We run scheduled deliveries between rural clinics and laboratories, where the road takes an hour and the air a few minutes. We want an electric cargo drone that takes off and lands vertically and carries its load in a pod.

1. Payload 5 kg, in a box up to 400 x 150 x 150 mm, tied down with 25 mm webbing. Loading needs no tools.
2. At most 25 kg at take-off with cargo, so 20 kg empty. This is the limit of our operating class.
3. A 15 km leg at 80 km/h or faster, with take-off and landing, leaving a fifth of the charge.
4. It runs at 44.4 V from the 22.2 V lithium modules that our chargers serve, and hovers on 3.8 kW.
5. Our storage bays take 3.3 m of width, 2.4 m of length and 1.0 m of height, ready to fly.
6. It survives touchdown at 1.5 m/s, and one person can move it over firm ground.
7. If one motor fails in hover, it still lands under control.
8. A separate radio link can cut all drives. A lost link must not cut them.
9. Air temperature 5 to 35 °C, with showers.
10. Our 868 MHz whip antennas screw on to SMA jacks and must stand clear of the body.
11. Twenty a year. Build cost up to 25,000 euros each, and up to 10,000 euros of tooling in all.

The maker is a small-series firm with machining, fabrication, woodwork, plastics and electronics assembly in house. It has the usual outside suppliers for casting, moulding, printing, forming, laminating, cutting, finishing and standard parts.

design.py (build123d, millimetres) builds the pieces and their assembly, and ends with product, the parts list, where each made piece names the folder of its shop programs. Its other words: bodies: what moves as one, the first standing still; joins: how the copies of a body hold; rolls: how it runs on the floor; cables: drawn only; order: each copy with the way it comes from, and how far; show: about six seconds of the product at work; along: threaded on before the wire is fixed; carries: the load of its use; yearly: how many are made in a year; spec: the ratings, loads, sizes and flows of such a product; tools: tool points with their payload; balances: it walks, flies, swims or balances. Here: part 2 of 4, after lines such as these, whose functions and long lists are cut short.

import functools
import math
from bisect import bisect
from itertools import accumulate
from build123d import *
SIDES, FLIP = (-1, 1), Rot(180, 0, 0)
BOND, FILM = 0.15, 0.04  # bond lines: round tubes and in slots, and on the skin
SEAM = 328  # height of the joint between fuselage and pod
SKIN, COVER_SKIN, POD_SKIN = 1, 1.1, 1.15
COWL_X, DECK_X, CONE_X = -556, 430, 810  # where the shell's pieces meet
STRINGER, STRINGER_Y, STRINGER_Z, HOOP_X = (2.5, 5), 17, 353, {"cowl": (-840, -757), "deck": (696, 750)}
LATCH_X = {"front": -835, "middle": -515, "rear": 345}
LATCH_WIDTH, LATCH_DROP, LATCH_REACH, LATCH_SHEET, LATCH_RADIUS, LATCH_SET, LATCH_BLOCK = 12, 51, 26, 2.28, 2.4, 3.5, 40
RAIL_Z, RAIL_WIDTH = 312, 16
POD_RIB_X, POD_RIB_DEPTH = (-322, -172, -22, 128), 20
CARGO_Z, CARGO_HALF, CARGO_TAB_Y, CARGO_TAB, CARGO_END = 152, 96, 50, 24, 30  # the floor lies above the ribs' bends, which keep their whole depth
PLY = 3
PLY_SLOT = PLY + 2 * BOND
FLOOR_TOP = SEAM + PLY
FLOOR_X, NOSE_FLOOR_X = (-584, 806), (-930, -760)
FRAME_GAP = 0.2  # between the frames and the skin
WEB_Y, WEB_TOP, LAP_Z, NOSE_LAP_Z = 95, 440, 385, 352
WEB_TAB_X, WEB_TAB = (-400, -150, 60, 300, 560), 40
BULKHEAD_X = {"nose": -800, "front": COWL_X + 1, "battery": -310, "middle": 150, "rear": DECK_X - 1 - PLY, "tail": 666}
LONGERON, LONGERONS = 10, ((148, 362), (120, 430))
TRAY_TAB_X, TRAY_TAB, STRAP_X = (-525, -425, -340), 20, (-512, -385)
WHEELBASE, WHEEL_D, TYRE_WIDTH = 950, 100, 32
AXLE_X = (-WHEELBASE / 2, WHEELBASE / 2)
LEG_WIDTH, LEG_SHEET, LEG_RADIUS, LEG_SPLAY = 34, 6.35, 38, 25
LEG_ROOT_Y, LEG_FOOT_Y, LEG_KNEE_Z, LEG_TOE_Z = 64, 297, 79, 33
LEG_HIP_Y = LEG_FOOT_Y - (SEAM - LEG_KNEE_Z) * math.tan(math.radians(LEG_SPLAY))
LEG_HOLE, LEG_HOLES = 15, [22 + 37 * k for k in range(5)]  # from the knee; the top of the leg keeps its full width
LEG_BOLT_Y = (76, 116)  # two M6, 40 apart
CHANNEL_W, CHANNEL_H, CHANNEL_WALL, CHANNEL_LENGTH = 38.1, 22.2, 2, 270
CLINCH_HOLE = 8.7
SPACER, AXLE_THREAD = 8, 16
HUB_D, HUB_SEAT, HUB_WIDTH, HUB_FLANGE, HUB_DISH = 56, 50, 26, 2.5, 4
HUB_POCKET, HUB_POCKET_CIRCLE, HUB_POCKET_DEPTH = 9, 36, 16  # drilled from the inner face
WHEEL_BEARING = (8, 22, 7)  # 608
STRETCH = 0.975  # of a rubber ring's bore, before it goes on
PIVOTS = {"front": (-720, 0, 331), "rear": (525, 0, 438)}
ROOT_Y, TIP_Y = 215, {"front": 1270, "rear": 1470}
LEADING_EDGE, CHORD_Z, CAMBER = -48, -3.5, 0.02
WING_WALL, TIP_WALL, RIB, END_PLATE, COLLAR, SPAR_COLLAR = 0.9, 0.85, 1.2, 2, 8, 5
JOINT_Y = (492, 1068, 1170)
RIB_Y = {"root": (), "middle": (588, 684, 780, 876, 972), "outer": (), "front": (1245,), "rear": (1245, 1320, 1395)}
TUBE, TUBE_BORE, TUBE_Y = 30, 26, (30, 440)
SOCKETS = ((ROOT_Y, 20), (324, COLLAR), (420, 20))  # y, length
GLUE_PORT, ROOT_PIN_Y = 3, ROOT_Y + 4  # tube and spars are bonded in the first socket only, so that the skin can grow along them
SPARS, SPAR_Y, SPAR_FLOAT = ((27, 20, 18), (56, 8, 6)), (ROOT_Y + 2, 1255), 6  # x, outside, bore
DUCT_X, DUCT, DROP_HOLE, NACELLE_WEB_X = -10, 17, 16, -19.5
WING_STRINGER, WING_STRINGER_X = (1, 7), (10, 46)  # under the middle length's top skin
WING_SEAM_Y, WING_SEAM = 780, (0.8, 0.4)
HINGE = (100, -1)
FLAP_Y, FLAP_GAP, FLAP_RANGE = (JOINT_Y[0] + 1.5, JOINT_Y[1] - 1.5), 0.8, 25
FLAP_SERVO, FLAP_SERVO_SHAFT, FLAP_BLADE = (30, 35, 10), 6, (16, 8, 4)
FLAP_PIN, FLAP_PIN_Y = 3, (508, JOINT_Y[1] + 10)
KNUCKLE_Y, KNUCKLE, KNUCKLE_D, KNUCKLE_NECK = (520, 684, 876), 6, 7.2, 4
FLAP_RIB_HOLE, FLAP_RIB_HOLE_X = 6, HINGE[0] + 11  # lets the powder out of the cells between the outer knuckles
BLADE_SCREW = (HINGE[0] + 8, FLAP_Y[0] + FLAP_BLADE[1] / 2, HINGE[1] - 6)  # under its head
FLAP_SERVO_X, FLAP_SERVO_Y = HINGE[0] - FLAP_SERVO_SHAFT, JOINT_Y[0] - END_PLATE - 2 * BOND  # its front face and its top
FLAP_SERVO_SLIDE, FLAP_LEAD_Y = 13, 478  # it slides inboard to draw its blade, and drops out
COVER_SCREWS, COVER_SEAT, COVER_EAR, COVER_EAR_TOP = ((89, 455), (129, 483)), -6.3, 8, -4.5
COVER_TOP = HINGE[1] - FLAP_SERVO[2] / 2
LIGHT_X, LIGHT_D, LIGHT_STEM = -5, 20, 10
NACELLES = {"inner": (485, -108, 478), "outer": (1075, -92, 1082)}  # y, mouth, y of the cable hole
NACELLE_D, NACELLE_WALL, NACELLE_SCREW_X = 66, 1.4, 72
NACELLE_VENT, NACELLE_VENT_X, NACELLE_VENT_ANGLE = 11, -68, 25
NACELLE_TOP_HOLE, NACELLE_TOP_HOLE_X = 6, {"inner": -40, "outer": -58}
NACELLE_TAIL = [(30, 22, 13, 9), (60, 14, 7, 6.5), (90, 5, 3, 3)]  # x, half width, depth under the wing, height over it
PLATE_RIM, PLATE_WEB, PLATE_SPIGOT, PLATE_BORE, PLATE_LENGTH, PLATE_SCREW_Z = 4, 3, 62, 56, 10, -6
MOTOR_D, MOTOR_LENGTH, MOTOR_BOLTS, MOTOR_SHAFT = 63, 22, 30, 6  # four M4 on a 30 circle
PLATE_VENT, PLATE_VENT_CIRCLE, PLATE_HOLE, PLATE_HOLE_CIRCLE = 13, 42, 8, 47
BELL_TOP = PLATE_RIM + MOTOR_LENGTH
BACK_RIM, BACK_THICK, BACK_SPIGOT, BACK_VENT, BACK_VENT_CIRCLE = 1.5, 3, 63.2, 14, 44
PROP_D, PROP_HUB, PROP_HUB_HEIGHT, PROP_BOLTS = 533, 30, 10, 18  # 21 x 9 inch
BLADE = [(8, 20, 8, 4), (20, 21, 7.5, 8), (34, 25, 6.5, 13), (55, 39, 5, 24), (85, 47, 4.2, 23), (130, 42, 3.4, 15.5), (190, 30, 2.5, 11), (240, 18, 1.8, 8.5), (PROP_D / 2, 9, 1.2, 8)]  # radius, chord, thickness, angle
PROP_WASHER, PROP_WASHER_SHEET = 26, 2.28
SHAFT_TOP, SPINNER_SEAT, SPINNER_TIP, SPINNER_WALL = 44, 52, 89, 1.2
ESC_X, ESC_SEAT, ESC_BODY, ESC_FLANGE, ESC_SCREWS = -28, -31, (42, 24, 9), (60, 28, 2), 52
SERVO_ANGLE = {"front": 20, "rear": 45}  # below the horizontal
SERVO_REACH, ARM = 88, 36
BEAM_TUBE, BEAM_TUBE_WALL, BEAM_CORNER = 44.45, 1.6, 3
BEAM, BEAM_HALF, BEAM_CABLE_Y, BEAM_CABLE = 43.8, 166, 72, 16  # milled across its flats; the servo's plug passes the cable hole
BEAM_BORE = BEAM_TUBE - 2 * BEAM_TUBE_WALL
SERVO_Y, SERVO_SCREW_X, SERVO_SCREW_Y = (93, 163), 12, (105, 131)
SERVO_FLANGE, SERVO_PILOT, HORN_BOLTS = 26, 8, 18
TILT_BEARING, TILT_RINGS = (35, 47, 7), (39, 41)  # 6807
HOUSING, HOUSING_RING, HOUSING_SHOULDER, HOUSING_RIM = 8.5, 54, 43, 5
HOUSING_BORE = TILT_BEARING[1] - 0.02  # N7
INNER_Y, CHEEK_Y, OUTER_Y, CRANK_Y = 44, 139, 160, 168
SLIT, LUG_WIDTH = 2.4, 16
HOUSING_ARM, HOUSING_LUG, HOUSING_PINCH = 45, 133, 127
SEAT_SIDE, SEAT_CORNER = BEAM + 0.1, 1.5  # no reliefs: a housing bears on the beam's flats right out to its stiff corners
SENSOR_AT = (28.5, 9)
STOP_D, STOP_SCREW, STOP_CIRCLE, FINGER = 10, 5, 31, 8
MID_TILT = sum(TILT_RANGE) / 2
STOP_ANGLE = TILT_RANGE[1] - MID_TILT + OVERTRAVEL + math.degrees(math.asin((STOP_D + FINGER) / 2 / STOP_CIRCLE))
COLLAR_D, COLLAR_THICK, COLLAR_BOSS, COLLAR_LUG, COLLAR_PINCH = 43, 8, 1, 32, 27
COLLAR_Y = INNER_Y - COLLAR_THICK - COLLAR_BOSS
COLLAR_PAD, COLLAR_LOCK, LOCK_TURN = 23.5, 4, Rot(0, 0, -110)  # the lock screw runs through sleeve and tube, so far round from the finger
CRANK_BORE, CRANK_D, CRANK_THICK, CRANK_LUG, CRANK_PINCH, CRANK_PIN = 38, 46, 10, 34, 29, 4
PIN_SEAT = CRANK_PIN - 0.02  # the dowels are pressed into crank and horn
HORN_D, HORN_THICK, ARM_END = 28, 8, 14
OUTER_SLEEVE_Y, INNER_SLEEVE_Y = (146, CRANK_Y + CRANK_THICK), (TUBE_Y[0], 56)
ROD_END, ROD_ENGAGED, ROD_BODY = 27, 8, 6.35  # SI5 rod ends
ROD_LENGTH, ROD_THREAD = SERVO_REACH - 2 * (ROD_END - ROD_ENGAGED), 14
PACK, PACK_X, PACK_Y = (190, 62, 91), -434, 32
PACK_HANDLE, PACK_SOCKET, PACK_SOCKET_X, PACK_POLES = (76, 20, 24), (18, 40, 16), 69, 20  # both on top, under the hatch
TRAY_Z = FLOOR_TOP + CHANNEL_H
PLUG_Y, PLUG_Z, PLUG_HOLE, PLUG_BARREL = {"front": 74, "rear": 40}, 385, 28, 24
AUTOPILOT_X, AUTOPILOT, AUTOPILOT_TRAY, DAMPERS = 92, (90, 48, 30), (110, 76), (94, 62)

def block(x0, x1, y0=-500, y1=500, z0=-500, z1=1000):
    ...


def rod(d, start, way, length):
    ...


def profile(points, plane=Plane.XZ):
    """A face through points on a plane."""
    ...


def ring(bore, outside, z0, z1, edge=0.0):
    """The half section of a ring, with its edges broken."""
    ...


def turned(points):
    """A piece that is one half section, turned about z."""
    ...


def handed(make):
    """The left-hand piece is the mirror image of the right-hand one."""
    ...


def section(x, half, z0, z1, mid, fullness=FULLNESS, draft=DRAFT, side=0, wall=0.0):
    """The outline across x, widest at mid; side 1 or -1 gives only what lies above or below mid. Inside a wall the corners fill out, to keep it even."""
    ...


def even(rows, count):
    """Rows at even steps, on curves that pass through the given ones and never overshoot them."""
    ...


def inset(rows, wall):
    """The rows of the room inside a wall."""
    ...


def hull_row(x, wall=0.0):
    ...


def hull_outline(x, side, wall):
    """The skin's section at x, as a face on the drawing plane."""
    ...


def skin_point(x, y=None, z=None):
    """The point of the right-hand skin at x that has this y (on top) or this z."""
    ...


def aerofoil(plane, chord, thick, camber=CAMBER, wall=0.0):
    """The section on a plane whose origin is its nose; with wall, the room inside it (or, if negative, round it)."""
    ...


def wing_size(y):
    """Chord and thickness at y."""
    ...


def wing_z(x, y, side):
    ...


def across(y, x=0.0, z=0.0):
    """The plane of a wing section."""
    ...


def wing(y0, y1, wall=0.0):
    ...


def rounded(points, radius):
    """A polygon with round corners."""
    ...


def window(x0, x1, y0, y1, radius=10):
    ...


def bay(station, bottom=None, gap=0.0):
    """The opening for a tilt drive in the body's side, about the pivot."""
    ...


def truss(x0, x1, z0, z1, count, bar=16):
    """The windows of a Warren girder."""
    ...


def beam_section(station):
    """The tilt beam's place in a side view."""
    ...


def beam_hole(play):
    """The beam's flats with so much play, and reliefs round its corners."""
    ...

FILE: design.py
def make_web():
    nose, tail = BULKHEAD_X["nose"] - 15, BULKHEAD_X["tail"] + 18
    outline = [(nose, 305), (-700, 258), (-610, 258), (FLOOR_X[0] - 1, 300), (FLOOR_X[0] - 1, FLOOR_TOP), (tail, FLOOR_TOP), (tail, 412), (490, 412),
               (450, WEB_TOP), (-590, WEB_TOP), (nose, 372)]
    with BuildPart() as web:
        with BuildSketch():
            add(profile(outline, Plane.XY))
            with Locations([(x, FLOOR_TOP) for x in WEB_TAB_X]):
                Rectangle(WEB_TAB, 2 * PLY)
            for name, x in BULKHEAD_X.items():
                with Locations((x + PLY / 2, NOSE_LAP_Z if name == "nose" else LAP_Z)):
                    Rectangle(PLY_SLOT, 80, align=(Align.CENTER, Align.MIN), mode=Mode.SUBTRACT)
            with Locations((NOSE_FLOOR_X[1], SEAM + PLY / 2)):
                Rectangle(80, PLY_SLOT, align=(Align.MAX, Align.CENTER), mode=Mode.SUBTRACT)
            with Locations([(x, FLOOR_TOP) for x in AXLE_X]):
                Rectangle(CHANNEL_W + 2 * BOND, 2 * (CHANNEL_H + BOND), mode=Mode.SUBTRACT)
            with Locations([(x, TRAY_Z + PLY / 2) for x in TRAY_TAB_X]):
                Rectangle(TRAY_TAB + 2 * BOND, PLY_SLOT, mode=Mode.SUBTRACT)
            add([beam_section(station) * beam_hole(2 * BOND) for station in PIVOTS], mode=Mode.SUBTRACT)
            with Locations(PIVOTS["front"][::2]):
                Circle(20, mode=Mode.SUBTRACT)
            add([*truss(-555, -307, 368, 432, 5, 10), *truss(-310, 153, 343, 430, 7), *truss(150, 429, 343, 430, 3)], mode=Mode.SUBTRACT)
            add(rounded([(-690, 352), (-575, 352), (-575, 420), (-595, 420), (-690, 392)], 9), mode=Mode.SUBTRACT)
        extrude(amount=PLY)
    return web.part


def make_bulkhead(name):
    x = BULKHEAD_X[name]
    narrow = min((x, x + PLY), key=lambda at: hull_row(at)[1] + hull_row(at)[3])
    top, lap = hull_row(narrow)[3], NOSE_LAP_Z if name == "nose" else LAP_Z
    with BuildPart() as bulkhead:
        with BuildSketch():
            add(hull_outline(narrow, 1, SKIN + FRAME_GAP + (0 if COWL_X < x < DECK_X else STRINGER[1] + 0.3)))
            with Locations((0, FLOOR_TOP)):
                Rectangle(400, 20, align=(Align.CENTER, Align.MAX), mode=Mode.SUBTRACT)
            with Locations([(side * (WEB_Y + PLY / 2), lap) for side in SIDES]):
                Rectangle(PLY_SLOT, 80, align=(Align.CENTER, Align.MAX), mode=Mode.SUBTRACT)
            if COWL_X < x < DECK_X:
                with Locations([(side * y, z) for y, z in LONGERONS for side in SIDES]):
                    Circle(LONGERON / 2 + BOND, mode=Mode.SUBTRACT)
                add([window(side * 108, side * 134, 343, 412) for side in SIDES], mode=Mode.SUBTRACT)
            if name in PIVOTS:
                with Locations([(side * PLUG_Y[name], PLUG_Z) for side in SIDES]):
                    Circle(PLUG_HOLE / 2 + 0.1, mode=Mode.SUBTRACT)
            windows = {"nose": [window(-70, 70, 343, top - 26, 14)], "tail": [window(-76, 76, 345, top - 34, 16)],
                       "front": [window(-50, 50, 345, top - 20, 18), *(window(side * 66, side * 90, 406, 436, 6) for side in SIDES)],
                       "battery": [window(-88, 88, 345, top - 36, 14)], "middle": [window(-88, 88, 345, 446, 14), window(-103, 103, 463, 520, 8)],
                       "rear": [window(-88, 88, 407, 456, 8), window(-84, 84, 341, 363, 10)]}
            add(windows[name], mode=Mode.SUBTRACT)
        extrude(amount=PLY)
    return bulkhead.part


def make_cheek(station):
    """Closes the body's side behind the outer bearing."""
    x, _, z = PIVOTS[station]
    with BuildPart() as cheek:
        with BuildSketch():
            add(Pos(x, z) * bay(station, FLOOR_TOP - z - 1 if station == "rear" else None, 1))
            add(beam_section(station) * beam_hole(2 * BOND), mode=Mode.SUBTRACT)
            with Locations((x, z)):
                Circle(19, mode=Mode.SUBTRACT)
        extrude(amount=PLY)
    return cheek.part


def make_battery_tray():
    with BuildPart() as tray:
        with BuildSketch():
            add(window(PACK_X - 108, PACK_X + 118, -WEB_Y, WEB_Y, 4))
            with Locations([(x, 0) for x in TRAY_TAB_X]):
                Rectangle(TRAY_TAB, 2 * (WEB_Y + PLY))
            with Locations([(x, side * (PACK_Y + PACK[1] / 2 + 1)) for x in STRAP_X for side in SIDES]):
                SlotOverall(26, 5, mode=Mode.SUBTRACT)
            add([window(x0, x1, side * 12, side * 50) for x0, x1 in ((-452, -404), (-366, -332)) for side in SIDES], mode=Mode.SUBTRACT)
        extrude(amount=PLY)
    return tray.part


def make_autopilot_tray():
    with BuildPart() as tray:
        with BuildSketch():
            RectangleRounded(*AUTOPILOT_TRAY, 7)
            RectangleRounded(56, 24, 8, mode=Mode.SUBTRACT)
            with GridLocations(*DAMPERS, 2, 2):
                Circle(1.7, mode=Mode.SUBTRACT)
        extrude(amount=PLY)
    return tray.part


def make_pod_rib():
    x = POD_RIB_X[1]
    with BuildSketch() as hold:
        add(hull_outline(x, -1, POD_RIB_DEPTH))
        with Locations((0, CARGO_Z)):
            Rectangle(400, 40, align=(Align.CENTER, Align.MAX), mode=Mode.SUBTRACT)
        with Locations([(side * CARGO_TAB_Y, CARGO_Z) for side in SIDES]):
            Rectangle(CARGO_TAB, 2 * PLY, mode=Mode.SUBTRACT)
    with BuildPart() as rib:
        with BuildSketch():
            add(hull_outline(x, -1, POD_SKIN + FRAME_GAP))
            with Locations((0, RAIL_Z)):
                Rectangle(400, 30, align=(Align.CENTER, Align.MIN), mode=Mode.SUBTRACT)
            add(hold.sketch, mode=Mode.SUBTRACT)
        extrude(amount=PLY)
    return rib.part


def make_pod_rail():
    """Lies on the ribs between two latch blocks, and keeps the pod's rim from buckling."""
    x0, x1 = LATCH_X["middle"] + LATCH_BLOCK / 2 + 1, LATCH_X["rear"] - LATCH_BLOCK / 2 - 1
    edge = [(x, skin_point(x, z=RAIL_Z).Y - POD_SKIN - FILM) for x in (x0 + (x1 - x0) * k / 24 for k in range(25))]
    inside = min(y for _, y in edge) - RAIL_WIDTH
    with BuildPart() as rail:
        with BuildSketch():
            with BuildLine():
                Spline(*edge)
                Polyline(edge[-1], (x1, inside), (x0, inside), edge[0])
            make_face()
        extrude(amount=PLY)
    return rail.part


def make_cargo_floor():
    with BuildPart() as floor:
        with BuildSketch():
            add(window(POD_RIB_X[0] - CARGO_END, POD_RIB_X[-1] + PLY + CARGO_END, -CARGO_HALF, CARGO_HALF, 12))
            with Locations([(x + PLY / 2, side * CARGO_TAB_Y) for x in POD_RIB_X for side in SIDES]):
                Rectangle(PLY_SLOT, CARGO_TAB + 2 * BOND, mode=Mode.SUBTRACT)
            bays = [(a + b + PLY) / 2 for a, b in zip(POD_RIB_X, POD_RIB_X[1:])]
            with Locations([(x, side * (CARGO_HALF - 16)) for x in bays for side in SIDES]):  # for 25 mm tie-down straps
                SlotOverall(32, 6, mode=Mode.SUBTRACT)
            with Locations([(x, 0) for x in bays]):
                RectangleRounded(100, 100, 24, mode=Mode.SUBTRACT)
        extrude(amount=PLY)
    return floor.part


def make_loom_clip():
    """A loop that is bonded to a web; y points into the bay."""
    with BuildPart() as clip:
        with BuildSketch(Plane.YZ):
            add(window(0, 31, 371, 439, 2))
            add(window(3, 28, 374, 436, 3), mode=Mode.SUBTRACT)
        extrude(amount=4, both=True)
    return clip.part


# ================================================================ landing gear
def leg_slope(distance):
    """On the leg's outer face, that far up from its knee; z outward."""
    return Pos(0, LEG_FOOT_Y, LEG_KNEE_Z) * Rot(LEG_SPLAY, 0, 0) * Pos(0, 0, distance) * Rot(-90, 0, 0)


def make_leg():
    hip, knee = (LEG_SHEET * math.tan(math.radians(angle / 2)) for angle in (90 - LEG_SPLAY, LEG_SPLAY))
    outside = [(LEG_ROOT_Y, SEAM), (LEG_HIP_Y, SEAM), (LEG_FOOT_Y, LEG_KNEE_Z), (LEG_FOOT_Y, LEG_TOE_Z)]
    inside = [(LEG_ROOT_Y, SEAM - LEG_SHEET), (LEG_HIP_Y - hip, SEAM - LEG_SHEET), (LEG_FOOT_Y - LEG_SHEET, LEG_KNEE_Z - knee), (LEG_FOOT_Y - LEG_SHEET, LEG_TOE_Z)]
    with BuildPart() as leg:
        with BuildSketch(Plane.YZ) as side:
            add(profile(inside + outside[::-1], Plane.XY))
            for bends, radius in ((inside, LEG_RADIUS), (outside, LEG_RADIUS + LEG_SHEET)):
                fillet([side.vertices().sort_by_distance(p)[0] for p in bends[1:3]], radius)
        extrude(amount=LEG_WIDTH / 2, both=True)
        ends = leg.faces().sort_by(Axis.Z)[0], leg.faces().sort_by(Axis.Y)[0]
        fillet([edge for face in ends for edge in face.edges() if edge.length < LEG_WIDTH / 2], 5)
        with Locations([leg_slope(distance) for distance in LEG_HOLES]):
            Cylinder(LEG_HOLE / 2, 3 * LEG_SHEET, mode=Mode.SUBTRACT)
        with Locations([(0, y, SEAM) for y in LEG_BOLT_Y]):
            Cylinder(3.3, 3 * LEG_SHEET, mode=Mode.SUBTRACT)
        add(rod(6.2, (0, LEG_FOOT_Y + 1, WHEEL_D / 2), (0, -1, 0), 8), mode=Mode.SUBTRACT)
    return leg.part


def make_gear_channel():
    with BuildPart() as channel:
        with BuildSketch(Plane.XZ):
            Rectangle(CHANNEL_W, CHANNEL_H, align=(Align.CENTER, Align.MIN))
            with Locations((0, CHANNEL_WALL)):
                Rectangle(CHANNEL_W - 2 * CHANNEL_WALL, CHANNEL_H, align=(Align.CENTER, Align.MIN), mode=Mode.SUBTRACT)
        extrude(amount=CHANNEL_LENGTH / 2, both=True)
        with Locations([(0, side * y, 0) for y in LEG_BOLT_Y for side in SIDES]):
            Cylinder(CLINCH_HOLE / 2, 6, mode=Mode.SUBTRACT)
    return channel.part


HUB_FLOOR = HUB_WIDTH - HUB_DISH
HUB_BORE = WHEEL_BEARING[1] / 2 - 0.04  # pressed; the axle's head and spacers keep the bearings in
HUB_OUTSIDE = [(HUB_D / 2 - 0.5, 0), (HUB_D / 2, 0.5), (HUB_D / 2, HUB_FLANGE), (HUB_SEAT / 2, HUB_FLANGE), (HUB_SEAT / 2, HUB_WIDTH - HUB_FLANGE),
               (HUB_D / 2, HUB_WIDTH - HUB_FLANGE), (HUB_D / 2, HUB_WIDTH - 0.5), (HUB_D / 2 - 0.5, HUB_WIDTH)]
HUB_INSIDE = [(21, HUB_WIDTH), (18, HUB_FLOOR), (HUB_BORE + 0.4, HUB_FLOOR), (HUB_BORE, HUB_FLOOR - 0.4), (HUB_BORE, HUB_FLOOR - WHEEL_BEARING[2]),
              (9, HUB_FLOOR - WHEEL_BEARING[2]), (9, WHEEL_BEARING[2]), (HUB_BORE, WHEEL_BEARING[2]), (HUB_BORE, 0.4), (HUB_BORE + 0.4, 0)]
HUB_POCKETS = list(PolarLocations(HUB_POCKET_CIRCLE / 2, 6))
SPACER_PROFILE = ring(8.1, 12, 0, SPACER, 0.3)


def make_hub():
    with BuildPart() as hub:
        revolve(profile(HUB_OUTSIDE + HUB_INSIDE), Axis.Z)
        pocket = turned([(0, 0), (HUB_POCKET / 2, 0), (HUB_POCKET / 2, HUB_POCKET_DEPTH), (0, HUB_POCKET_DEPTH + 0.3 * HUB_POCKET)])
        add([at * pocket for at in HUB_POCKETS], mode=Mode.SUBTRACT)
    return hub.part


def make_axle_spacer():
    with BuildPart() as spacer:
        revolve(profile(SPACER_PROFILE), Axis.Z)
    return spacer.part


def make_tyre():
    with BuildPart() as tyre:
        with BuildSketch(Plane.XZ) as half:
            add(window(HUB_SEAT / 2 - 3, WHEEL_D / 2, (HUB_WIDTH - TYRE_WIDTH) / 2, (HUB_WIDTH + TYRE_WIDTH) / 2, 13))
            with Locations((0, HUB_WIDTH / 2)):
                Rectangle(STRETCH * HUB_D, 50, mode=Mode.SUBTRACT)
            add(profile(ring(STRETCH * HUB_SEAT, HUB_D + 2, HUB_FLANGE, HUB_WIDTH - HUB_FLANGE), Plane.XY))
        revolve(axis=Axis.Z)
    return tyre.part


# ================================================================ wings
def flap_radius(y):
    return min(wing_z(HINGE[0], y, 1) - HINGE[1], HINGE[1] - wing_z(HINGE[0], y, -1))


def hinge_arc(y, grow):
    """The flaperon's round nose at y, from top to bottom; it tapers with the wing."""
    radius, plane = flap_radius(y) + grow, across(y, *HINGE)
    return Edge.make_spline([plane.from_local_coords(Vector(-radius, 0).rotate(Axis.Z, angle)) for angle in range(-90, 91, 15)])


def cove(grow):
    """The room for the flaperon, behind the wing's middle section."""
    ends = (JOINT_Y[0] - 2, JOINT_Y[1] + 2)
    arcs = [hinge_arc(y, FLAP_GAP + grow) for y in ends]
    nose = Solid.make_loft([Wire([arc, Edge.make_line(arc @ 1, arc @ 0)]) for arc in arcs], ruled=True)
    return [nose, block(HINGE[0] - 3.5 - grow, 250, *ends)]


def wing_rib(y, thick, holes=True):
    """A rib with its cable duct and lightening holes, and a collar on each spar."""
    plate = block(-60, 200, y, y + thick, -30, 30)
    if holes:
        plate = plate.cut(*[rod(d, (x, y - 1, z), (0, 1, 0), thick + 2) for x, z, d in ((DUCT_X, 0, DUCT), (-31, -1, 11), (76, -1, 9))])
    middle = y + thick / 2
    return [plate, *(block(x - d / 2 - 1.4, x + d / 2 + 1.4, middle - SPAR_COLLAR / 2, middle + SPAR_COLLAR / 2, -30, 30) for x, d, _ in SPARS if y < SPAR_Y[1])]


def lead_in(d, x, y, way):
    """The chamfer at the mouth of a tube's bore."""
    return Solid.make_cone(d / 2 + 0.8, d / 2, 0.8, Plane((x, y, 0), z_dir=(0, way, 0)))


def wing_section(y0, y1, rib_y, solids=(), closed=(False, False), wall=WING_WALL):
    """A hollow length of wing with its ribs, bored for the spars."""
    with BuildPart() as room:
        add(wing(y0 - 1, y1 + 1, wall))
        for rib in (wing_rib(y0 - 2, END_PLATE + 2, not closed[0]), *(wing_rib(y, RIB) for y in rib_y), wing_rib(y1 - END_PLATE, END_PLATE + 2, not closed[1])):
            add(rib, mode=Mode.SUBTRACT)
        for solid in solids:
            add(solid, mode=Mode.SUBTRACT)
    with BuildPart() as length:
        add(wing(y0, y1))
        add(room.part, mode=Mode.SUBTRACT)
        add([rod(d + 2 * BOND, (x, SPAR_Y[0], 0), (0, 1, 0), SPAR_Y[1] - SPAR_Y[0] + SPAR_FLOAT) for x, d, _ in SPARS], mode=Mode.SUBTRACT)
        add([lead_in(d, x, y1, -1) if closed[0] else lead_in(d, x, y0, 1) for x, d, _ in SPARS], mode=Mode.SUBTRACT)
    return length.part


def nacelle_boss(name):
    y = NACELLES[name][0]
    return block(NACELLE_SCREW_X - 4, NACELLE_SCREW_X + 4, y - 5.5, y + 5.5, 4.5 if name == "inner" else -30, 30)


def nacelle_holes(name):
    """The way of the controller's leads, and the pilot hole of the nacelle's tail screw."""
    y, _, cable_y = NACELLES[name]
    return [rod(DROP_HOLE, (DUCT_X, cable_y, -6), (0, 0, -1), 20), rod(1.8, (NACELLE_SCREW_X, y, nacelle_seat(name) - 11), (0, 0, 1), 20)]


def nacelle_seat(name):
    return wing_z(NACELLE_SCREW_X, NACELLES[name][0], 1) + 3.5


def flap_servo_room(grow, y0, z0, z1):
    """The servo's width, from y0 to its top."""
    return block(FLAP_SERVO_X - grow, FLAP_SERVO_X + FLAP_SERVO[0] + grow, y0 - grow, FLAP_SERVO_Y + grow, z0, z1)


def cover_ears(grow, z0, z1):
    """Round the servo cover's screws, one ahead of the servo and one behind it."""
    middle, half = FLAP_SERVO_X + FLAP_SERVO[0] / 2, COVER_EAR / 2 + grow
    return [block(min(x - half, middle), max(x + half, middle), y - half, y + half, z0, z1) for x, y in COVER_SCREWS]


@handed
def make_wing_root(side):
    sockets = [block(-TUBE / 2 - 1.6, SPARS[0][0] + SPARS[0][1] / 2 + 1.6, y - 2 * (y == ROOT_Y), y + length, -30, 30) for y, length in SOCKETS]
    (_, height, thick), (length, _, _), (rear_x, rear_d, _) = FLAP_SERVO, FLAP_BLADE, SPARS[1]
    start, roof, ribs = FLAP_SERVO_Y - height - FLAP_SERVO_SLIDE, COVER_TOP + thick, [y + length / 2 for y, length in SOCKETS]
    web = block(NACELLE_WEB_X - END_PLATE, NACELLE_WEB_X, ribs[-1] + RIB / 2, JOINT_Y[0], -30, 30)  # carries the inner nacelle to the last socket
    bosses = [block(-TUBE / 2 - 9, 0, ROOT_Y - 2, ROOT_PIN_Y + 4, -30, 4), block(rear_x - rear_d / 2 - 1.5, rear_x + rear_d / 2 + 1.5, ROOT_Y - 2, ribs[0] + 5, -30, 6),
              flap_servo_room(1.6, start, -30, roof + 1.4), *cover_ears(1.2, -30, 30), nacelle_boss("inner")]
    with BuildPart() as root:
        add(wing_section(ROOT_Y, JOINT_Y[0] - BOND, ribs[1:], [*sockets, web, *bosses], (True, False)))
        add([rod(TUBE + 2 * BOND, (0, ROOT_Y - 1, 0), (0, 1, 0), TUBE_Y[1] - ROOT_Y + 2), lead_in(TUBE, 0, ROOT_Y, 1)], mode=Mode.SUBTRACT)
        for angle in SERVO_ANGLE.values():  # the tube's pin takes one slot in a front panel and the other in a rear one
            add(Rot(0, angle - MID_TILT, 0) * block(-TUBE / 2 - 6.5, 0, ROOT_Y - 1, ROOT_PIN_Y + CRANK_PIN / 2, -CRANK_PIN / 2 - 0.1, CRANK_PIN / 2 + 0.1), mode=Mode.SUBTRACT)
        add([rod(GLUE_PORT, (x, ribs[0], 0), (0, 0, -1), 30) for x in (0, *(x for x, _, _ in SPARS))], mode=Mode.SUBTRACT)
        add([flap_servo_room(BOND, start, -30, roof), *cover_ears(BOND, -30, COVER_EAR_TOP)], mode=Mode.SUBTRACT)
        add(block(HINGE[0] - 4.5, HINGE[0] + length - 3.5, FLAP_SERVO_Y, JOINT_Y[0], HINGE[1] - 3, HINGE[1] + 3), mode=Mode.SUBTRACT)  # the blade's way
        add(block(FLAP_SERVO_X - 3, FLAP_SERVO_X, FLAP_LEAD_Y - FLAP_SERVO_SLIDE - 4, FLAP_LEAD_Y + 4, HINGE[1] - 4, HINGE[1] + 4), mode=Mode.SUBTRACT)  # the lead and its plug
        add([rod(1.8, (x, y, COVER_SEAT), (0, 0, 1), 10.2) for x, y in COVER_SCREWS], mode=Mode.SUBTRACT)
        add(nacelle_holes("inner"), mode=Mode.SUBTRACT)
    return root.part


@handed
def make_servo_cover(side):
    """Flush with the wing's underside; it clamps the flaperon servo against its pocket's roof, and its rib keeps the blade engaged."""
    heel = FLAP_SERVO_Y - FLAP_SERVO[1] - BOND
    with BuildPart() as cover:
        add(cover_ears(0, -30, COVER_EAR_TOP))
        add(flap_servo_room(BOND, heel - FLAP_SERVO_SLIDE, COVER_TOP, 0), mode=Mode.SUBTRACT)
        add(flap_servo_room(0, heel - FLAP_SERVO_SLIDE + BOND, -30, COVER_TOP))
        add(wing(ROOT_Y, JOINT_Y[0]), mode=Mode.INTERSECT)
        add(block(FLAP_SERVO_X + 4, FLAP_SERVO_X + FLAP_SERVO[0] - 4, heel - 3, heel, COVER_TOP - 1, HINGE[1] + 2))
        with Locations([(x, y, COVER_SEAT) for x, y in COVER_SCREWS]):
            Cylinder(1.2, 10, mode=Mode.SUBTRACT)
            Cylinder(2.4, 8, align=(Align.CENTER, Align.CENTER, Align.MAX), mode=Mode.SUBTRACT)
    return cover.part


def hinge_rod(d, y0, y1):
    return rod(d, (HINGE[0], y0, HINGE[1]), (0, 1, 0), y1 - y0)


@handed
def make_wing_middle(side):
    (thick, deep), (width, depth), ends = WING_STRINGER, WING_SEAM, (JOINT_Y[0] - 2, JOINT_Y[1] + 2)
    stringers = [Solid.extrude(profile([*((y, wing_z(x, y, 1) - deep) for y in ends), *((y, 30) for y in ends[::-1])], Plane.YZ.offset(x)), (thick, 0, 0)) for x in WING_STRINGER_X]
    seam = (WING_SEAM_Y + (RIB - width) / 2, WING_SEAM_Y + (RIB + width) / 2)
    with BuildPart() as middle:
        add(wing_section(JOINT_Y[0], JOINT_Y[1] - BOND, RIB_Y["middle"], [*cove(RIB), *stringers]))
        for cutter in cove(0):
            add(cutter, mode=Mode.SUBTRACT)
        add(block(-60, 200, *seam, -30, 30).cut(wing(seam[0] - 1, seam[1] + 1, depth)), mode=Mode.SUBTRACT)
        for y in KNUCKLE_Y:
            span = (y - KNUCKLE / 2, y + KNUCKLE / 2)
            add([hinge_rod(KNUCKLE_D, *span), block(HINGE[0] - flap_radius(y) - FLAP_GAP - 0.6, HINGE[0], *span, HINGE[1] - KNUCKLE_NECK / 2, HINGE[1] + KNUCKLE_NECK / 2)])
        add(hinge_rod(FLAP_PIN + 0.2, *FLAP_PIN_Y), mode=Mode.SUBTRACT)
    return middle.part


@handed
def make_wing_outer(side):
    with BuildPart() as outer:
        boss = block(HINGE[0] - 5, HINGE[0] + 5, JOINT_Y[1] - 2, FLAP_PIN_Y[1] + 2, -30, 30)
        add(wing_section(JOINT_Y[1], JOINT_Y[2] - BOND, RIB_Y["outer"], [boss, nacelle_boss("outer")]))
        add([hinge_rod(FLAP_PIN + BOND, *FLAP_PIN_Y), Pos(0, 0, HINGE[1]) * lead_in(FLAP_PIN, HINGE[0], JOINT_Y[1], 1)], mode=Mode.SUBTRACT)
        add(nacelle_holes("outer"), mode=Mode.SUBTRACT)
    return outer.part


@handed
def make_wing_tip(side, station):
    with BuildPart() as tip:
        add(wing_section(JOINT_Y[2], TIP_Y[station], RIB_Y[station], closed=(False, True), wall=TIP_WALL))
        add(rod(LIGHT_STEM + 2 * BOND, (LIGHT_X, TIP_Y[station] + 1, 0), (0, -1, 0), 5), mode=Mode.SUBTRACT)
    return tip.part


def make_spar(k):
    _, outside, bore = SPARS[k]
    return turned(ring(bore, outside, 0, SPAR_Y[1] - SPAR_Y[0], 0.4))

@handed
def make_flaperon(side):
    def outline(y, wall):
        radius, tail = flap_radius(y) - wall, LEADING_EDGE + wing_size(y)[0] - HINGE[0]
        drop = CHORD_Z - HINGE[1]
        share = 0.76 if wall else 1
        half = (radius + wall) * (1 - share) + 0.5 * share - wall
        sides = [across(y, *HINGE).from_local_coords(p) for p in ((0, -radius), (tail * share, drop * share - half), (tail * share, drop * share + half), (0, radius))]
        return Wire([hinge_arc(y, -wall), *Wire.make_polygon(sides, close=False).edges()])

    y0, y1 = FLAP_Y
    with BuildPart() as flaperon:
        add(Solid.make_loft([outline(y, 0) for y in FLAP_Y], ruled=True))
        room = Solid.make_loft([outline(y, WING_WALL) for y in (y0 + 12, y1 - 12)], ruled=True)
        lugs = [block(HINGE[0] - 20, HINGE[0] + 6, y - KNUCKLE / 2 - 5, y + KNUCKLE / 2 + 5) for y in KNUCKLE_Y]
        add(room.cut(*lugs, *[block(HINGE[0] + 4, 200, y, y + RIB) for y in RIB_Y["middle"]]).solids(), mode=Mode.SUBTRACT)
        add([rod(4.2, (HINGE[0] + 20, y0 - 1, -1.8), (0, 1, 0), 16), rod(4.2, (HINGE[0] + 8, y1 + 1, -1.6), (0, -1, 0), 16)], mode=Mode.SUBTRACT)  # powder
        add([rod(FLAP_RIB_HOLE, (FLAP_RIB_HOLE_X, y - 1, HINGE[1]), (0, 1, 0), RIB + 2) for y in KNUCKLE_Y[1:]], mode=Mode.SUBTRACT)
        with BuildSketch(*(across(y, *HINGE) for y in KNUCKLE_Y)):  # round each knuckle, and as far as its neck swings
            Circle(KNUCKLE_D / 2 + 0.5)
            with PolarLocations(0, 3, 180 - FLAP_RANGE, 2 * FLAP_RANGE, endpoint=True):
                Rectangle(14, KNUCKLE_NECK + 1.4, align=(Align.MIN, Align.CENTER))
        extrude(amount=KNUCKLE / 2 + 0.8, both=True, mode=Mode.SUBTRACT)
        add(hinge_rod(FLAP_PIN + 0.2, FLAP_PIN_Y[0] - 4, y1 + 1), mode=Mode.SUBTRACT)
        length, depth, thick = FLAP_BLADE  # the screw draws the blade onto its slot's floor
        add(block(HINGE[0] - 4 - BOND, HINGE[0] + length - 4 + BOND, y0 - 1, y0 + depth + 0.5, HINGE[1] - thick / 2, HINGE[1] + thick / 2 + 2 * BOND), mode=Mode.SUBTRACT)
        add([rod(2.9, BLADE_SCREW, (0, 0, 1), 10), rod(5.4, BLADE_SCREW, (0, 0, -1), 10)], mode=Mode.SUBTRACT)
    return flaperon.part


# ================================================================ nacelles and rotors
FORWARD = Rot(0, -90, 0)  # a rotor's z, in the wing's frame
PLATE_SCREWS = [Rot(0, 0, angle) * Pos(NACELLE_D / 2, 0, PLATE_SCREW_Z) * Rot(0, 90, 0) for angle in (0, 120, 240)]


def make_nacelle(name):
    y, mouth, cable_y = NACELLES[name]
    radius = NACELLE_D / 2
    rows = [(mouth, radius, -radius, radius, 2), (-70, radius, -radius, radius, 2), (-30, 32, -radius, 31, 2.3), (2, 28, -radius, 28.5, 2.5),
            *((x, half, wing_z(x, y, -1) - under, wing_z(x, y, 1) + over, 2.6) for x, half, under, over in NACELLE_TAIL)]
    body = lambda wall: Solid.make_loft([section(*row[:4], 0, (row[4], row[4]), 0, wall=wall) for row in inset(even(rows, 16), wall)])
    slot = lambda grow: Solid.extrude(Face(aerofoil(across(-40, LEADING_EDGE, CHORD_Z), *wing_size(y - radius), wall=-grow)), (0, 80, 0))
    with BuildPart() as room:
        add(body(NACELLE_WALL) & block(mouth + PLATE_LENGTH + 1, 50))
        add(slot(BOND + NACELLE_WALL), mode=Mode.SUBTRACT)
        extrude(Pos(ESC_X, 0, ESC_SEAT + 4) * window(-32, 32, -16, 16, 5), 12, dir=(0, 0, -1), mode=Mode.SUBTRACT)
        add([rod(7, (ESC_X + side * ESC_SCREWS / 2, 0, ESC_SEAT), (0, 0, 1), 8) for side in SIDES], mode=Mode.SUBTRACT)
    with BuildPart() as nacelle:
        add(body(0))
        add(room.part, mode=Mode.SUBTRACT)
        add(rod(PLATE_SPIGOT + 0.2, (mouth - 1, 0, 0), (1, 0, 0), PLATE_LENGTH + 3), mode=Mode.SUBTRACT)
        add(slot(BOND), mode=Mode.SUBTRACT)
        with Locations((ESC_X, 0, ESC_SEAT)):
            Box(ESC_FLANGE[0] + 1, ESC_FLANGE[1] + 1, 8, align=(Align.CENTER, Align.CENTER, Align.MAX), mode=Mode.SUBTRACT)
            Box(ESC_BODY[0] + 1, ESC_BODY[1] + 1, 2 * ESC_BODY[2] + 1, mode=Mode.SUBTRACT)
            with GridLocations(ESC_SCREWS, 0, 2, 1):
                Cylinder(1.15, 18, mode=Mode.SUBTRACT)
        add(rod(26, (DUCT_X - 2, 0, -8), (0, 0, -1), 14), mode=Mode.SUBTRACT)
        add(rod(NACELLE_TOP_HOLE, (NACELLE_TOP_HOLE_X[name], 0, radius - 8), (0, 0, 1), 10), mode=Mode.SUBTRACT)
        for side in SIDES:  # the motor's cooling air leaves underneath
            add(Rot(side * NACELLE_VENT_ANGLE, 0, 0) * rod(NACELLE_VENT, (NACELLE_VENT_X, 0, 5 - radius), (0, 0, -1), 10), mode=Mode.SUBTRACT)
        with Locations([Pos(mouth, 0, 0) * FORWARD * at for at in PLATE_SCREWS]):
            Cylinder(1.7, 6, mode=Mode.SUBTRACT)
        with Locations((NACELLE_SCREW_X, 0, nacelle_seat(name))):
            Cylinder(1.2, 10, mode=Mode.SUBTRACT)
            Cylinder(2.4, 8, align=(Align.CENTER, Align.CENTER, Align.MIN), mode=Mode.SUBTRACT)
    return nacelle.part


PLATE_OUTSIDE = [(PLATE_SPIGOT / 2 - 0.6, -PLATE_LENGTH), (PLATE_SPIGOT / 2, 0.6 - PLATE_LENGTH), (PLATE_SPIGOT / 2, 0), (NACELLE_D / 2, 0),
                 (NACELLE_D / 2, PLATE_RIM - 0.4), (NACELLE_D / 2 - 0.4, PLATE_RIM)]
PLATE_INSIDE = [(8, PLATE_RIM), (8, PLATE_RIM - PLATE_WEB), (PLATE_BORE / 2, PLATE_RIM - PLATE_WEB), (PLATE_BORE / 2, 0.4 - PLATE_LENGTH), (PLATE_BORE / 2 + 0.4, -PLATE_LENGTH)]
MOTOR_SCREWS = list(PolarLocations(MOTOR_BOLTS / 2, 4, 45))
PLATE_VENTS = [*((at, PLATE_VENT) for at in PolarLocations(PLATE_VENT_CIRCLE / 2, 4)), *((at, PLATE_HOLE) for at in PolarLocations(PLATE_HOLE_CIRCLE / 2, 4, 45))]
PROP_SCREWS = [Pos(0, side * PROP_BOLTS / 2) for side in SIDES]
BACK_OUTSIDE = [(NACELLE_D / 2, 0), (NACELLE_D / 2, BACK_RIM), (BACK_SPIGOT / 2, BACK_RIM), (BACK_SPIGOT / 2, BACK_THICK - 0.4), (BACK_SPIGOT / 2 - 0.4, BACK_THICK)]
BACK_VENTS = list(PolarLocations(BACK_VENT_CIRCLE / 2, 6))


def make_motor_plate():
    with BuildPart() as plate:
        revolve(profile(PLATE_OUTSIDE + PLATE_INSIDE), Axis.Z)
        with Locations(MOTOR_SCREWS):
            Cylinder(2.25, 10, mode=Mode.SUBTRACT)
        for at, d in PLATE_VENTS:
            with Locations(at):
                Cylinder(d / 2, 10, mode=Mode.SUBTRACT)
        with Locations(PLATE_SCREWS):
            Cylinder(1.5, 14, mode=Mode.SUBTRACT)
    return plate.part


def make_spinner_plate():
    with BuildPart() as plate:
        revolve(profile([*BACK_OUTSIDE, (MOTOR_SHAFT / 2, BACK_THICK), (MOTOR_SHAFT / 2, 0)]), Axis.Z)
        with Locations(PROP_SCREWS):
            Cylinder(1.7, 10, mode=Mode.SUBTRACT)
        with Locations(BACK_VENTS):
            Cylinder(BACK_VENT / 2, 10, mode=Mode.SUBTRACT)
    return plate.part


def make_prop_washer():
    with BuildPart() as washer:
        with BuildSketch():
            Circle(PROP_WASHER / 2 + 1)
            Circle(MOTOR_SHAFT / 2 + 0.15, mode=Mode.SUBTRACT)
            with Locations(PROP_SCREWS):
                Circle(1.7, mode=Mode.SUBTRACT)
        extrude(amount=PROP_WASHER_SHEET)
    return washer.part


def make_spinner():
    base, radius = BELL_TOP + BACK_RIM, NACELLE_D / 2
    with BuildPart() as spinner:
        with BuildSketch(Plane.XZ):
            with BuildLine():
                ThreePointArc((radius, base + 3), (24.5, 62), (4.2, SPINNER_TIP))
                Polyline((4.2, SPINNER_TIP), (3.1, SPINNER_TIP), (3.1, SPINNER_SEAT), (1.7, SPINNER_SEAT), (1.7, SHAFT_TOP), (4.4, SHAFT_TOP), (4.4, SPINNER_TIP - 4), (5.9, SPINNER_TIP - 3.4))
                ThreePointArc((5.9, SPINNER_TIP - 3.4), (24.5 - SPINNER_WALL * 1.1, 62), (radius - SPINNER_WALL, base + 3))
                Polyline((radius - SPINNER_WALL, base + 3), (radius - SPINNER_WALL, base), (radius, base), (radius, base + 3))
            make_face()
        revolve(axis=Axis.Z)
        for side in SIDES:  # the blades' ways out
            extrude(Plane.YZ.offset(side * 30) * window(-15, 15, base - 8, base + 14, 7), 8, both=True, mode=Mode.SUBTRACT)
    return spinner.part


@handed
def make_propeller(side):
    """Side 1 turns anticlockwise, seen from ahead."""
    sections = [Pos(r, 0, PROP_HUB_HEIGHT / 2) * Rot(angle, 0, 0) * aerofoil(Plane((0, 0.45 * chord, 0), x_dir=(0, -1, 0), z_dir=(-1, 0, 0)), chord, thick - 0.5, 0.02)
                for r, chord, thick, angle in even(BLADE, 20)]
    blade = Solid.make_loft(sections)
    with BuildPart() as propeller:
        Cylinder(PROP_HUB / 2, PROP_HUB_HEIGHT, align=(Align.CENTER, Align.CENTER, Align.MIN))
        add([blade, Rot(0, 0, 180) * blade])
        Cylinder(MOTOR_SHAFT / 2 + 0.02, 30, mode=Mode.SUBTRACT)
        with Locations(PROP_SCREWS):
            Cylinder(1.6, 30, mode=Mode.SUBTRACT)
    return propeller.part


def make_motor_stator():
    with BuildPart() as stator:
        revolve(profile([(0, 0), (MOTOR_D / 2 - 1.5, 0), (MOTOR_D / 2 - 1.5, 2), (19, 2), (19, 4), (27.5, 4), (27.5, 14), (0, 14)]), Axis.Z)
        with Locations(MOTOR_SCREWS):
            Cylinder(2, 14, mode=Mode.SUBTRACT)
    return stator.part


def make_motor_bell():
    top, shaft = MOTOR_LENGTH, SHAFT_TOP - PLATE_RIM
    with BuildPart() as bell:
        revolve(profile([(28, 2.5), (MOTOR_D / 2, 2.5), (MOTOR_D / 2, top - 3), (MOTOR_D / 2 - 2, top - 1), (16, top - 1), (15, top), (MOTOR_SHAFT / 2 - 0.01, top),
                         (MOTOR_SHAFT / 2 - 0.01, shaft), (1.5, shaft), (1.5, shaft - 10), (0, shaft - 10), (0, 14.05), (8, 14.05), (8, 14.5), (14, 14.5), (14, 17), (28, 17)]), Axis.Z)
        with Locations([Pos(0, 0, top) * at for at in PROP_SCREWS]):
            Cylinder(1.5, 13, mode=Mode.SUBTRACT)
        with Locations((0, 0, top)), PolarLocations(BACK_VENT_CIRCLE / 2, 6):
            Cylinder(5, 12, mode=Mode.SUBTRACT)
    return bell.part


def make_controller():
    """Its finned flange closes the nacelle's belly; z = 0 is the seat."""
    with BuildPart() as controller:
        Box(*ESC_BODY, align=(Align.CENTER, Align.CENTER, Align.MIN))
        extrude(window(-ESC_FLANGE[0] / 2, ESC_FLANGE[0] / 2, -ESC_FLANGE[1] / 2, ESC_FLANGE[1] / 2, 3), -ESC_FLANGE[2])
        with Locations((0, 0, -ESC_FLANGE[2])), GridLocations(0, 4, 1, 7):
            Box(ESC_BODY[0], 1.2, 4, align=(Align.CENTER, Align.CENTER, Align.MAX))
        with GridLocations(ESC_SCREWS, 0, 2, 1):
            Cylinder(1.6, 6, mode=Mode.SUBTRACT)
    return controller.part


# ================================================================ tilt drive
BEAM_IN_HOUSING = Pos(SERVO_REACH, 0) * Rot(0, 0, 45)
STOPS = [Rot(0, 0, side * STOP_ANGLE) * Pos(STOP_CIRCLE, 0) for side in SIDES]
SENSOR_SCREWS = [Pos(SENSOR_AT[0], side * SENSOR_AT[1]) for side in SIDES]
HOUSING_LOCK = BEAM_IN_HOUSING * Pos(BEAM / 2 + HOUSING_RIM, 0, HOUSING / 2) * Rot(0, 90, 0)  # this screw's tip stands in a hole of the beam
COLLAR_LOCK_AT = LOCK_TURN * Pos(COLLAR_PAD, 0, COLLAR_THICK / 2) * Rot(0, 90, 0)
HORN_SCREWS = list(PolarLocations(HORN_BOLTS / 2, 4, 45))
HORN_PIN = Pos(-HORN_BOLTS / 2, 0)
CRANK_LUG_AT = Rot(0, 0, -90) * Pos(0, 0, CRANK_THICK) * Rot(180, 0, 0)
COLLAR_LUG_AT = Rot(0, 0, 180)


def pinch_screw(reach, thick):
    """Under the head of the screw across a slit that runs along x."""
    return Pos(reach, LUG_WIDTH / 2, thick / 2) * Rot(-90, 0, 0)


def pinch_cuts(start, reach, thick):
    """The slit, and the M4 screw's clearance hole and thread."""
    at = pinch_screw(reach, thick)
    return [block(start, reach + 10, -SLIT / 2, SLIT / 2, -1, thick + 2), at * rod(4.5, (0, 0, 1), (0, 0, -1), LUG_WIDTH / 2 + 1), at * rod(4, (0, 0, 0), (0, 0, -1), LUG_WIDTH + 1)]


def inside_corners(sketch):
    """The corners at which an outline turns inward."""
    face = sketch.face()
    return [v for v in face.outer_wire().vertices() if sum(face.is_inside(Vector(v) + Vector(0.3, 0).rotate(Axis.Z, 7 + 30 * k)) for k in range(12)) > 6]


def housing_outline():
    side = BEAM + 2 * HOUSING_RIM
    with BuildSketch() as outline:
        Circle(HOUSING_RING / 2)
        with Locations(BEAM_IN_HOUSING):
            RectangleRounded(side, side, BEAM_CORNER + HOUSING_RIM)
        add(profile([(0, -20), (SERVO_REACH - 10, -HOUSING_ARM / 2), (SERVO_REACH - 10, HOUSING_ARM / 2), (0, 20)], Plane.XY))
        for side in SIDES:
            with Locations(Rot(0, 0, side * STOP_ANGLE) * Pos(STOP_CIRCLE - 4, 0)):
                SlotCenterToCenter(8, STOP_D)
        add(window(SERVO_REACH, HOUSING_LUG, -LUG_WIDTH / 2, LUG_WIDTH / 2, 1.5))
        fillet(inside_corners(outline.sketch_local), 3.5)
    return outline.sketch


def housing_window():
    return rounded([(34, -16), (SERVO_REACH - 21, -17.5), (SERVO_REACH - 38.5, 0), (SERVO_REACH - 21, 17.5), (34, 16)], 3.5)


def housing_seat():
    """The square hole that is clamped on the beam."""
    with BuildSketch() as seat:
        RectangleRounded(SEAT_SIDE, SEAT_SIDE, SEAT_CORNER)
    return BEAM_IN_HOUSING * seat.sketch


def make_housing():
    with BuildPart() as housing:
        extrude(housing_outline(), HOUSING, dir=(0, 0, 1))
        extrude(housing_window(), HOUSING, dir=(0, 0, 1), mode=Mode.SUBTRACT)
        extrude(housing_seat(), HOUSING, mode=Mode.SUBTRACT)
        seat, radius = HOUSING - TILT_BEARING[2], HOUSING_BORE / 2
        revolve(profile([(0, 0), (HOUSING_SHOULDER / 2, 0), (HOUSING_SHOULDER / 2, seat), (radius, seat), (radius, HOUSING - 0.4), (radius + 0.4, HOUSING), (0, HOUSING)]), Axis.Z, mode=Mode.SUBTRACT)
        with Locations(STOPS):
            Cylinder(STOP_SCREW / 2, 2 * HOUSING, mode=Mode.SUBTRACT)
        with Locations(SENSOR_SCREWS):
            Cylinder(1.5, 2 * HOUSING, mode=Mode.SUBTRACT)
        add([*pinch_cuts(SERVO_REACH, HOUSING_PINCH, HOUSING), HOUSING_LOCK * rod(3, (0, 0, 1), (0, 0, -1), HOUSING_RIM + 2)], mode=Mode.SUBTRACT)
    return housing.part


def crank_outline():
    with BuildSketch() as outline:
        Circle(CRANK_D / 2)
        with Locations((ARM / 2, 0)):
            SlotCenterToCenter(ARM, ARM_END)
        add(window(-LUG_WIDTH / 2, LUG_WIDTH / 2, -CRANK_LUG, 0, 1.5))
        fillet(inside_corners(outline.sketch_local), 3.5)
    return outline.sketch


def chamfered_bore(d, z0, z1):
    return profile([(0, z0), (d / 2 + 0.4, z0), (d / 2, z0 + 0.4), (d / 2, z1 - 0.4), (d / 2 + 0.4, z1), (0, z1)])


def make_crank():
    with BuildPart() as crank:
        extrude(crank_outline(), CRANK_THICK, dir=(0, 0, 1))
        revolve(chamfered_bore(CRANK_BORE, 0, CRANK_THICK), Axis.Z, mode=Mode.SUBTRACT)
        add(rod(5, (ARM, 0, 0), (0, 0, 1), CRANK_THICK), mode=Mode.SUBTRACT)
        add(rod(PIN_SEAT, (0, 0, CRANK_THICK / 2), (0, 1, 0), CRANK_D), mode=Mode.SUBTRACT)
        add([CRANK_LUG_AT * cut for cut in pinch_cuts(0, CRANK_PINCH, CRANK_THICK)], mode=Mode.SUBTRACT)
    return crank.part


def horn_outline():
    with BuildSketch() as outline:
        Circle(HORN_D / 2)
        with Locations((ARM / 2, 0)):
            SlotCenterToCenter(ARM, ARM_END)
        fillet(inside_corners(outline.sketch_local), 8)
    return outline.sketch


def make_horn():
    with BuildPart() as horn:
        extrude(horn_outline(), HORN_THICK, dir=(0, 0, 1))
        Cylinder(SERVO_PILOT / 2, 2 * HORN_THICK, mode=Mode.SUBTRACT)
        with Locations(HORN_SCREWS):
            Cylinder(1.7, 2 * HORN_THICK, mode=Mode.SUBTRACT)
        with Locations(HORN_PIN):
            Cylinder(PIN_SEAT / 2, 2 * HORN_THICK, mode=Mode.SUBTRACT)
        with Locations((ARM, 0)):
            Cylinder(2.5, 2 * HORN_THICK, mode=Mode.SUBTRACT)
    return horn.part


def collar_outline():
    with BuildSketch() as outline:
        Circle(COLLAR_D / 2)
        add(window(0, STOP_CIRCLE + 4, -FINGER / 2, FINGER / 2, 2))
        add(COLLAR_LUG_AT * window(0, COLLAR_LUG, -LUG_WIDTH / 2, LUG_WIDTH / 2, 1.5))
        add(LOCK_TURN * profile([(17, -12), (COLLAR_PAD, -5), (COLLAR_PAD, 5), (17, 12)], Plane.XY))
        fillet(inside_corners(outline.sketch_local), 3.5)
    return outline.sketch


def make_collar():
    """Locks the panel in its bearings; its finger meets the stops, and its lock screw sets where."""
    with BuildPart() as collar:
        extrude(collar_outline(), COLLAR_THICK, dir=(0, 0, 1))
        add(rod(TILT_RINGS[0], (0, 0, COLLAR_THICK), (0, 0, 1), COLLAR_BOSS))
        revolve(chamfered_bore(TILT_BEARING[0], 0, COLLAR_THICK + COLLAR_BOSS), Axis.Z, mode=Mode.SUBTRACT)
        add([COLLAR_LUG_AT * cut for cut in pinch_cuts(0, COLLAR_PINCH, COLLAR_THICK)], mode=Mode.SUBTRACT)
        add(COLLAR_LOCK_AT * rod(COLLAR_LOCK, (0, 0, 1), (0, 0, -1), COLLAR_PAD), mode=Mode.SUBTRACT)
    return collar.part


JOURNAL, SLEEVE_BORE = TILT_BEARING[0] / 2 - 0.01, TUBE / 2 + BOND  # g6 in the bearings, and a bond line on the tube
SLEEVE_LENGTH, SLEEVE_STEP = OUTER_SLEEVE_Y[1] - OUTER_SLEEVE_Y[0], OUTER_Y - OUTER_SLEEVE_Y[0]
SLEEVE_OUTSIDE = [(JOURNAL - 0.6, 0), (JOURNAL, 1), (JOURNAL, SLEEVE_STEP), (CRANK_BORE / 2 - 0.31, SLEEVE_STEP), (CRANK_BORE / 2 - 0.01, SLEEVE_STEP + 0.3),
                  (CRANK_BORE / 2 - 0.01, SLEEVE_LENGTH - 0.4), (CRANK_BORE / 2 - 0.41, SLEEVE_LENGTH)]
SLEEVE_INSIDE = [(SLEEVE_BORE + 0.4, SLEEVE_LENGTH), (SLEEVE_BORE, SLEEVE_LENGTH - 0.4), (SLEEVE_BORE, 0.4), (SLEEVE_BORE + 0.4, 0)]
INNER_SLEEVE_PROFILE = ring(2 * SLEEVE_BORE, 2 * JOURNAL, 0, INNER_SLEEVE_Y[1] - INNER_SLEEVE_Y[0], 0.5)
LOCK_HOLE, LOCK_Z = COLLAR_LOCK + 0.1, COLLAR_Y + COLLAR_THICK / 2 - TUBE_Y[0]
STOP_PROFILE = ring(STOP_SCREW + 0.3, STOP_D, 0, COLLAR_THICK, 0.3)
ROD_HALF = [(2, ROD_LENGTH / 2), (2.5, ROD_LENGTH / 2 - 0.5), (2.5, ROD_LENGTH / 2 - ROD_THREAD + 2), (1.9, ROD_LENGTH / 2 - ROD_THREAD + 2), (1.9, ROD_LENGTH / 2 - ROD_THREAD),
            (ROD_BODY / 2 - 0.2, ROD_LENGTH / 2 - ROD_THREAD), (ROD_BODY / 2, ROD_LENGTH / 2 - ROD_THREAD - 0.2)]


def make_stop():
    with BuildPart() as stop:
        revolve(profile(STOP_PROFILE), Axis.Z)
    return stop.part


def make_inner_sleeve():
    with BuildPart() as sleeve:
        revolve(profile(INNER_SLEEVE_PROFILE), Axis.Z)
        add(LOCK_TURN * rod(LOCK_HOLE, (0, 0, LOCK_Z), (1, 0, 0), TUBE), mode=Mode.SUBTRACT)
    return sleeve.part


def make_pivot_tube():
    """Its holes are drilled in one jig: they clock and place the collar, the crank and the wing."""
    with BuildPart() as tube:
        revolve(profile(ring(TUBE_BORE, TUBE, 0, TUBE_Y[1] - TUBE_Y[0], 0.4)), Axis.Z)
        add(LOCK_TURN * rod(LOCK_HOLE, (0, 0, LOCK_Z), (1, 0, 0), TUBE), mode=Mode.SUBTRACT)
        add([rod(CRANK_PIN + 0.04, (0, 0, y - TUBE_Y[0]), (-1, 0, 0), TUBE) for y in (CRANK_Y + CRANK_THICK / 2, ROOT_PIN_Y)], mode=Mode.SUBTRACT)
    return tube.part


def make_outer_sleeve():
    with BuildPart() as sleeve:
        revolve(profile(SLEEVE_OUTSIDE + SLEEVE_INSIDE), Axis.Z)
        add(rod(CRANK_PIN, (0, 0, SLEEVE_LENGTH - CRANK_THICK / 2), (1, 0, 0), CRANK_D), mode=Mode.SUBTRACT)
    return sleeve.part


def make_pushrod():
    with BuildPart() as pushrod:
        revolve(profile([(0, ROD_LENGTH / 2), *ROD_HALF, *((r, -z) for r, z in ROD_HALF[::-1]), (0, -ROD_LENGTH / 2)]), Axis.Z)
        add(rod(2.5, (0, -5, 0), (0, 1, 0), 10), mode=Mode.SUBTRACT)  # for a tommy bar
    return pushrod.part


def beam_holes():
    return [*((x * SERVO_SCREW_X, side * y, 3.4) for side in SIDES for x in SIDES for y in SERVO_SCREW_Y), *((0, side * BEAM_CABLE_Y, BEAM_CABLE) for side in SIDES)]


def housing_frames(drive, side):
    """Where a panel's inner and outer bearing housings stand."""
    return outboard(drive, side, INNER_Y + HOUSING) * FLIP, outboard(drive, side, OUTER_Y - HOUSING)


def lock_holes():
    """On the beam's flats, under the housings' lock screws."""
    drive = Rot(0, 45, 0) * Pos(-SERVO_REACH, 0, 0)
    return [housing * HOUSING_LOCK * Pos(0, 0, -HOUSING_RIM) for side in SIDES for housing in housing_frames(drive, side)]


def make_beam():
    with BuildPart() as beam:
        with BuildSketch(Plane.XZ):
            RectangleRounded(BEAM_TUBE, BEAM_TUBE, BEAM_CORNER)
            Rectangle(BEAM, BEAM, mode=Mode.INTERSECT)
            RectangleRounded(BEAM_BORE, BEAM_BORE, BEAM_CORNER - BEAM_TUBE_WALL, mode=Mode.SUBTRACT)
        extrude(amount=BEAM_HALF, both=True)
        add([rod(d, (x, y, 0), (0, 0, 1), BEAM) for x, y, d in beam_holes()], mode=Mode.SUBTRACT)
        with Locations(lock_holes()):
            Cylinder(3.2 / 2, 6, mode=Mode.SUBTRACT)
    return beam.part


SERVO_FACE, SERVO_SIDE = BEAM_BORE / 2, 40  # its screws draw it against this wall of the beam


def make_servo_case():
    """Lies in the end of the beam; the output is on the y axis."""
    with BuildPart() as case:
        with BuildSketch(across(SERVO_Y[1], z=SERVO_FACE)):
            RectangleRounded(SERVO_SIDE, SERVO_SIDE, 4, align=(Align.CENTER, Align.MAX))
        extrude(amount=SERVO_Y[1] - SERVO_Y[0])
        add(rod(15.1, (0, SERVO_Y[1], 0), (0, -1, 0), 10), mode=Mode.SUBTRACT)
        add([rod(3, (x * SERVO_SCREW_X, y, SERVO_FACE), (0, 0, -1), 6) for x in SIDES for y in SERVO_SCREW_Y], mode=Mode.SUBTRACT)
    return case.part


def make_servo_output():
    """z = 0 is the face that carries the horn."""
    face = SERVO_Y[1] - (CRANK_Y + CRANK_THICK - HORN_THICK)
    with BuildPart() as output:
        revolve(profile([(0, face - 10), (7.5, face - 10), (7.5, face + 0.5), (SERVO_FLANGE / 2, face + 0.5), (SERVO_FLANGE / 2, 0), (SERVO_PILOT / 2 - 0.01, 0),
                         (SERVO_PILOT / 2 - 0.01, 4), (SERVO_PILOT / 2 - 0.5, 4.5), (0, 4.5)]), Axis.Z)
        with Locations(HORN_SCREWS):
            Cylinder(1.5, 11, mode=Mode.SUBTRACT)
        with Locations(HORN_PIN):
            Cylinder(CRANK_PIN / 2 + 0.01, 2 * CRANK_PIN + 1, mode=Mode.SUBTRACT)
    return output.part


def make_rod_end():
    """The ball's centre is the origin, and the M5 thread lies along x."""
    with BuildPart() as end:
        Cylinder(8, 6)
        add([rod(6, (6, 0, 0), (1, 0, 0), 6), rod(8.6, (11, 0, 0), (1, 0, 0), ROD_END - 11)])
        Sphere(5.58, mode=Mode.SUBTRACT)
        add(rod(5, (ROD_END, 0, 0), (-1, 0, 0), 12), mode=Mode.SUBTRACT)
    return end.part


def make_rod_ball():
    with BuildPart() as ball:
        Sphere(5.55)
        Box(12, 12, 8, mode=Mode.INTERSECT)
        Cylinder(2.52, 10, mode=Mode.SUBTRACT)
    return ball.part


def make_angle_sensor():
    with BuildPart() as sensor:
        add(block(18.3, 33, -13, 13, 0, 3))
        add(block(18.3, 33, -5, 5, 0, 11))
        with Locations(SENSOR_SCREWS):
            Cylinder(1.6, 8, mode=Mode.SUBTRACT)
    return sensor.part


# ================================================================ bought equipment
def make_unit(size, radius=3):
    """A boxed unit that stands on z = 0."""
    with BuildPart() as unit:
        with BuildSketch():
            RectangleRounded(size[0], size[1], radius)
        extrude(amount=size[2])
        chamfer(unit.edges().group_by(Axis.Z)[-1], 1)
    return unit.part


def make_pack():
    (length, width, height), top = PACK_HANDLE, PACK[2]
    with BuildPart() as pack:
        Box(*PACK, align=(Align.CENTER, Align.CENTER, Align.MIN))
        fillet(pack.edges().filter_by(Axis.X), 4)
        with Locations((PACK_SOCKET_X, 0, top)):  # keyed power socket, facing aft
            Box(*PACK_SOCKET, align=(Align.CENTER, Align.CENTER, Align.MIN))
        with BuildSketch(Plane.XZ):  # webbing handle
            add(window(-length / 2, length / 2, top - height, top + height, 16))
            add(window(1.5 - length / 2, length / 2 - 1.5, top - height + 1.5, top + height - 1.5, 14.5), mode=Mode.SUBTRACT)
        extrude(amount=width / 2, both=True)
    return pack.part


def make_strap():
    half = PACK_Y + PACK[1] / 2
    with BuildPart() as strap:
        with BuildSketch(Plane.YZ):
            add(window(-half - 1.5, half + 1.5, -PLY - 1.5, PACK[2] + 1.5, 2))
            add(window(-half, half, -PLY, PACK[2], 0.5), mode=Mode.SUBTRACT)
        extrude(amount=9, both=True)
    return strap.part


def make_footed(body, feet, width):
    """A unit on a foot with two bolt holes."""
    with BuildPart() as unit:
        with BuildSketch():
            SlotOverall(feet + 12, width, rotation=90)
            with GridLocations(0, feet, 1, 2):
                Circle(2.25, mode=Mode.SUBTRACT)
        extrude(amount=3)
        add(body)
    return unit.part
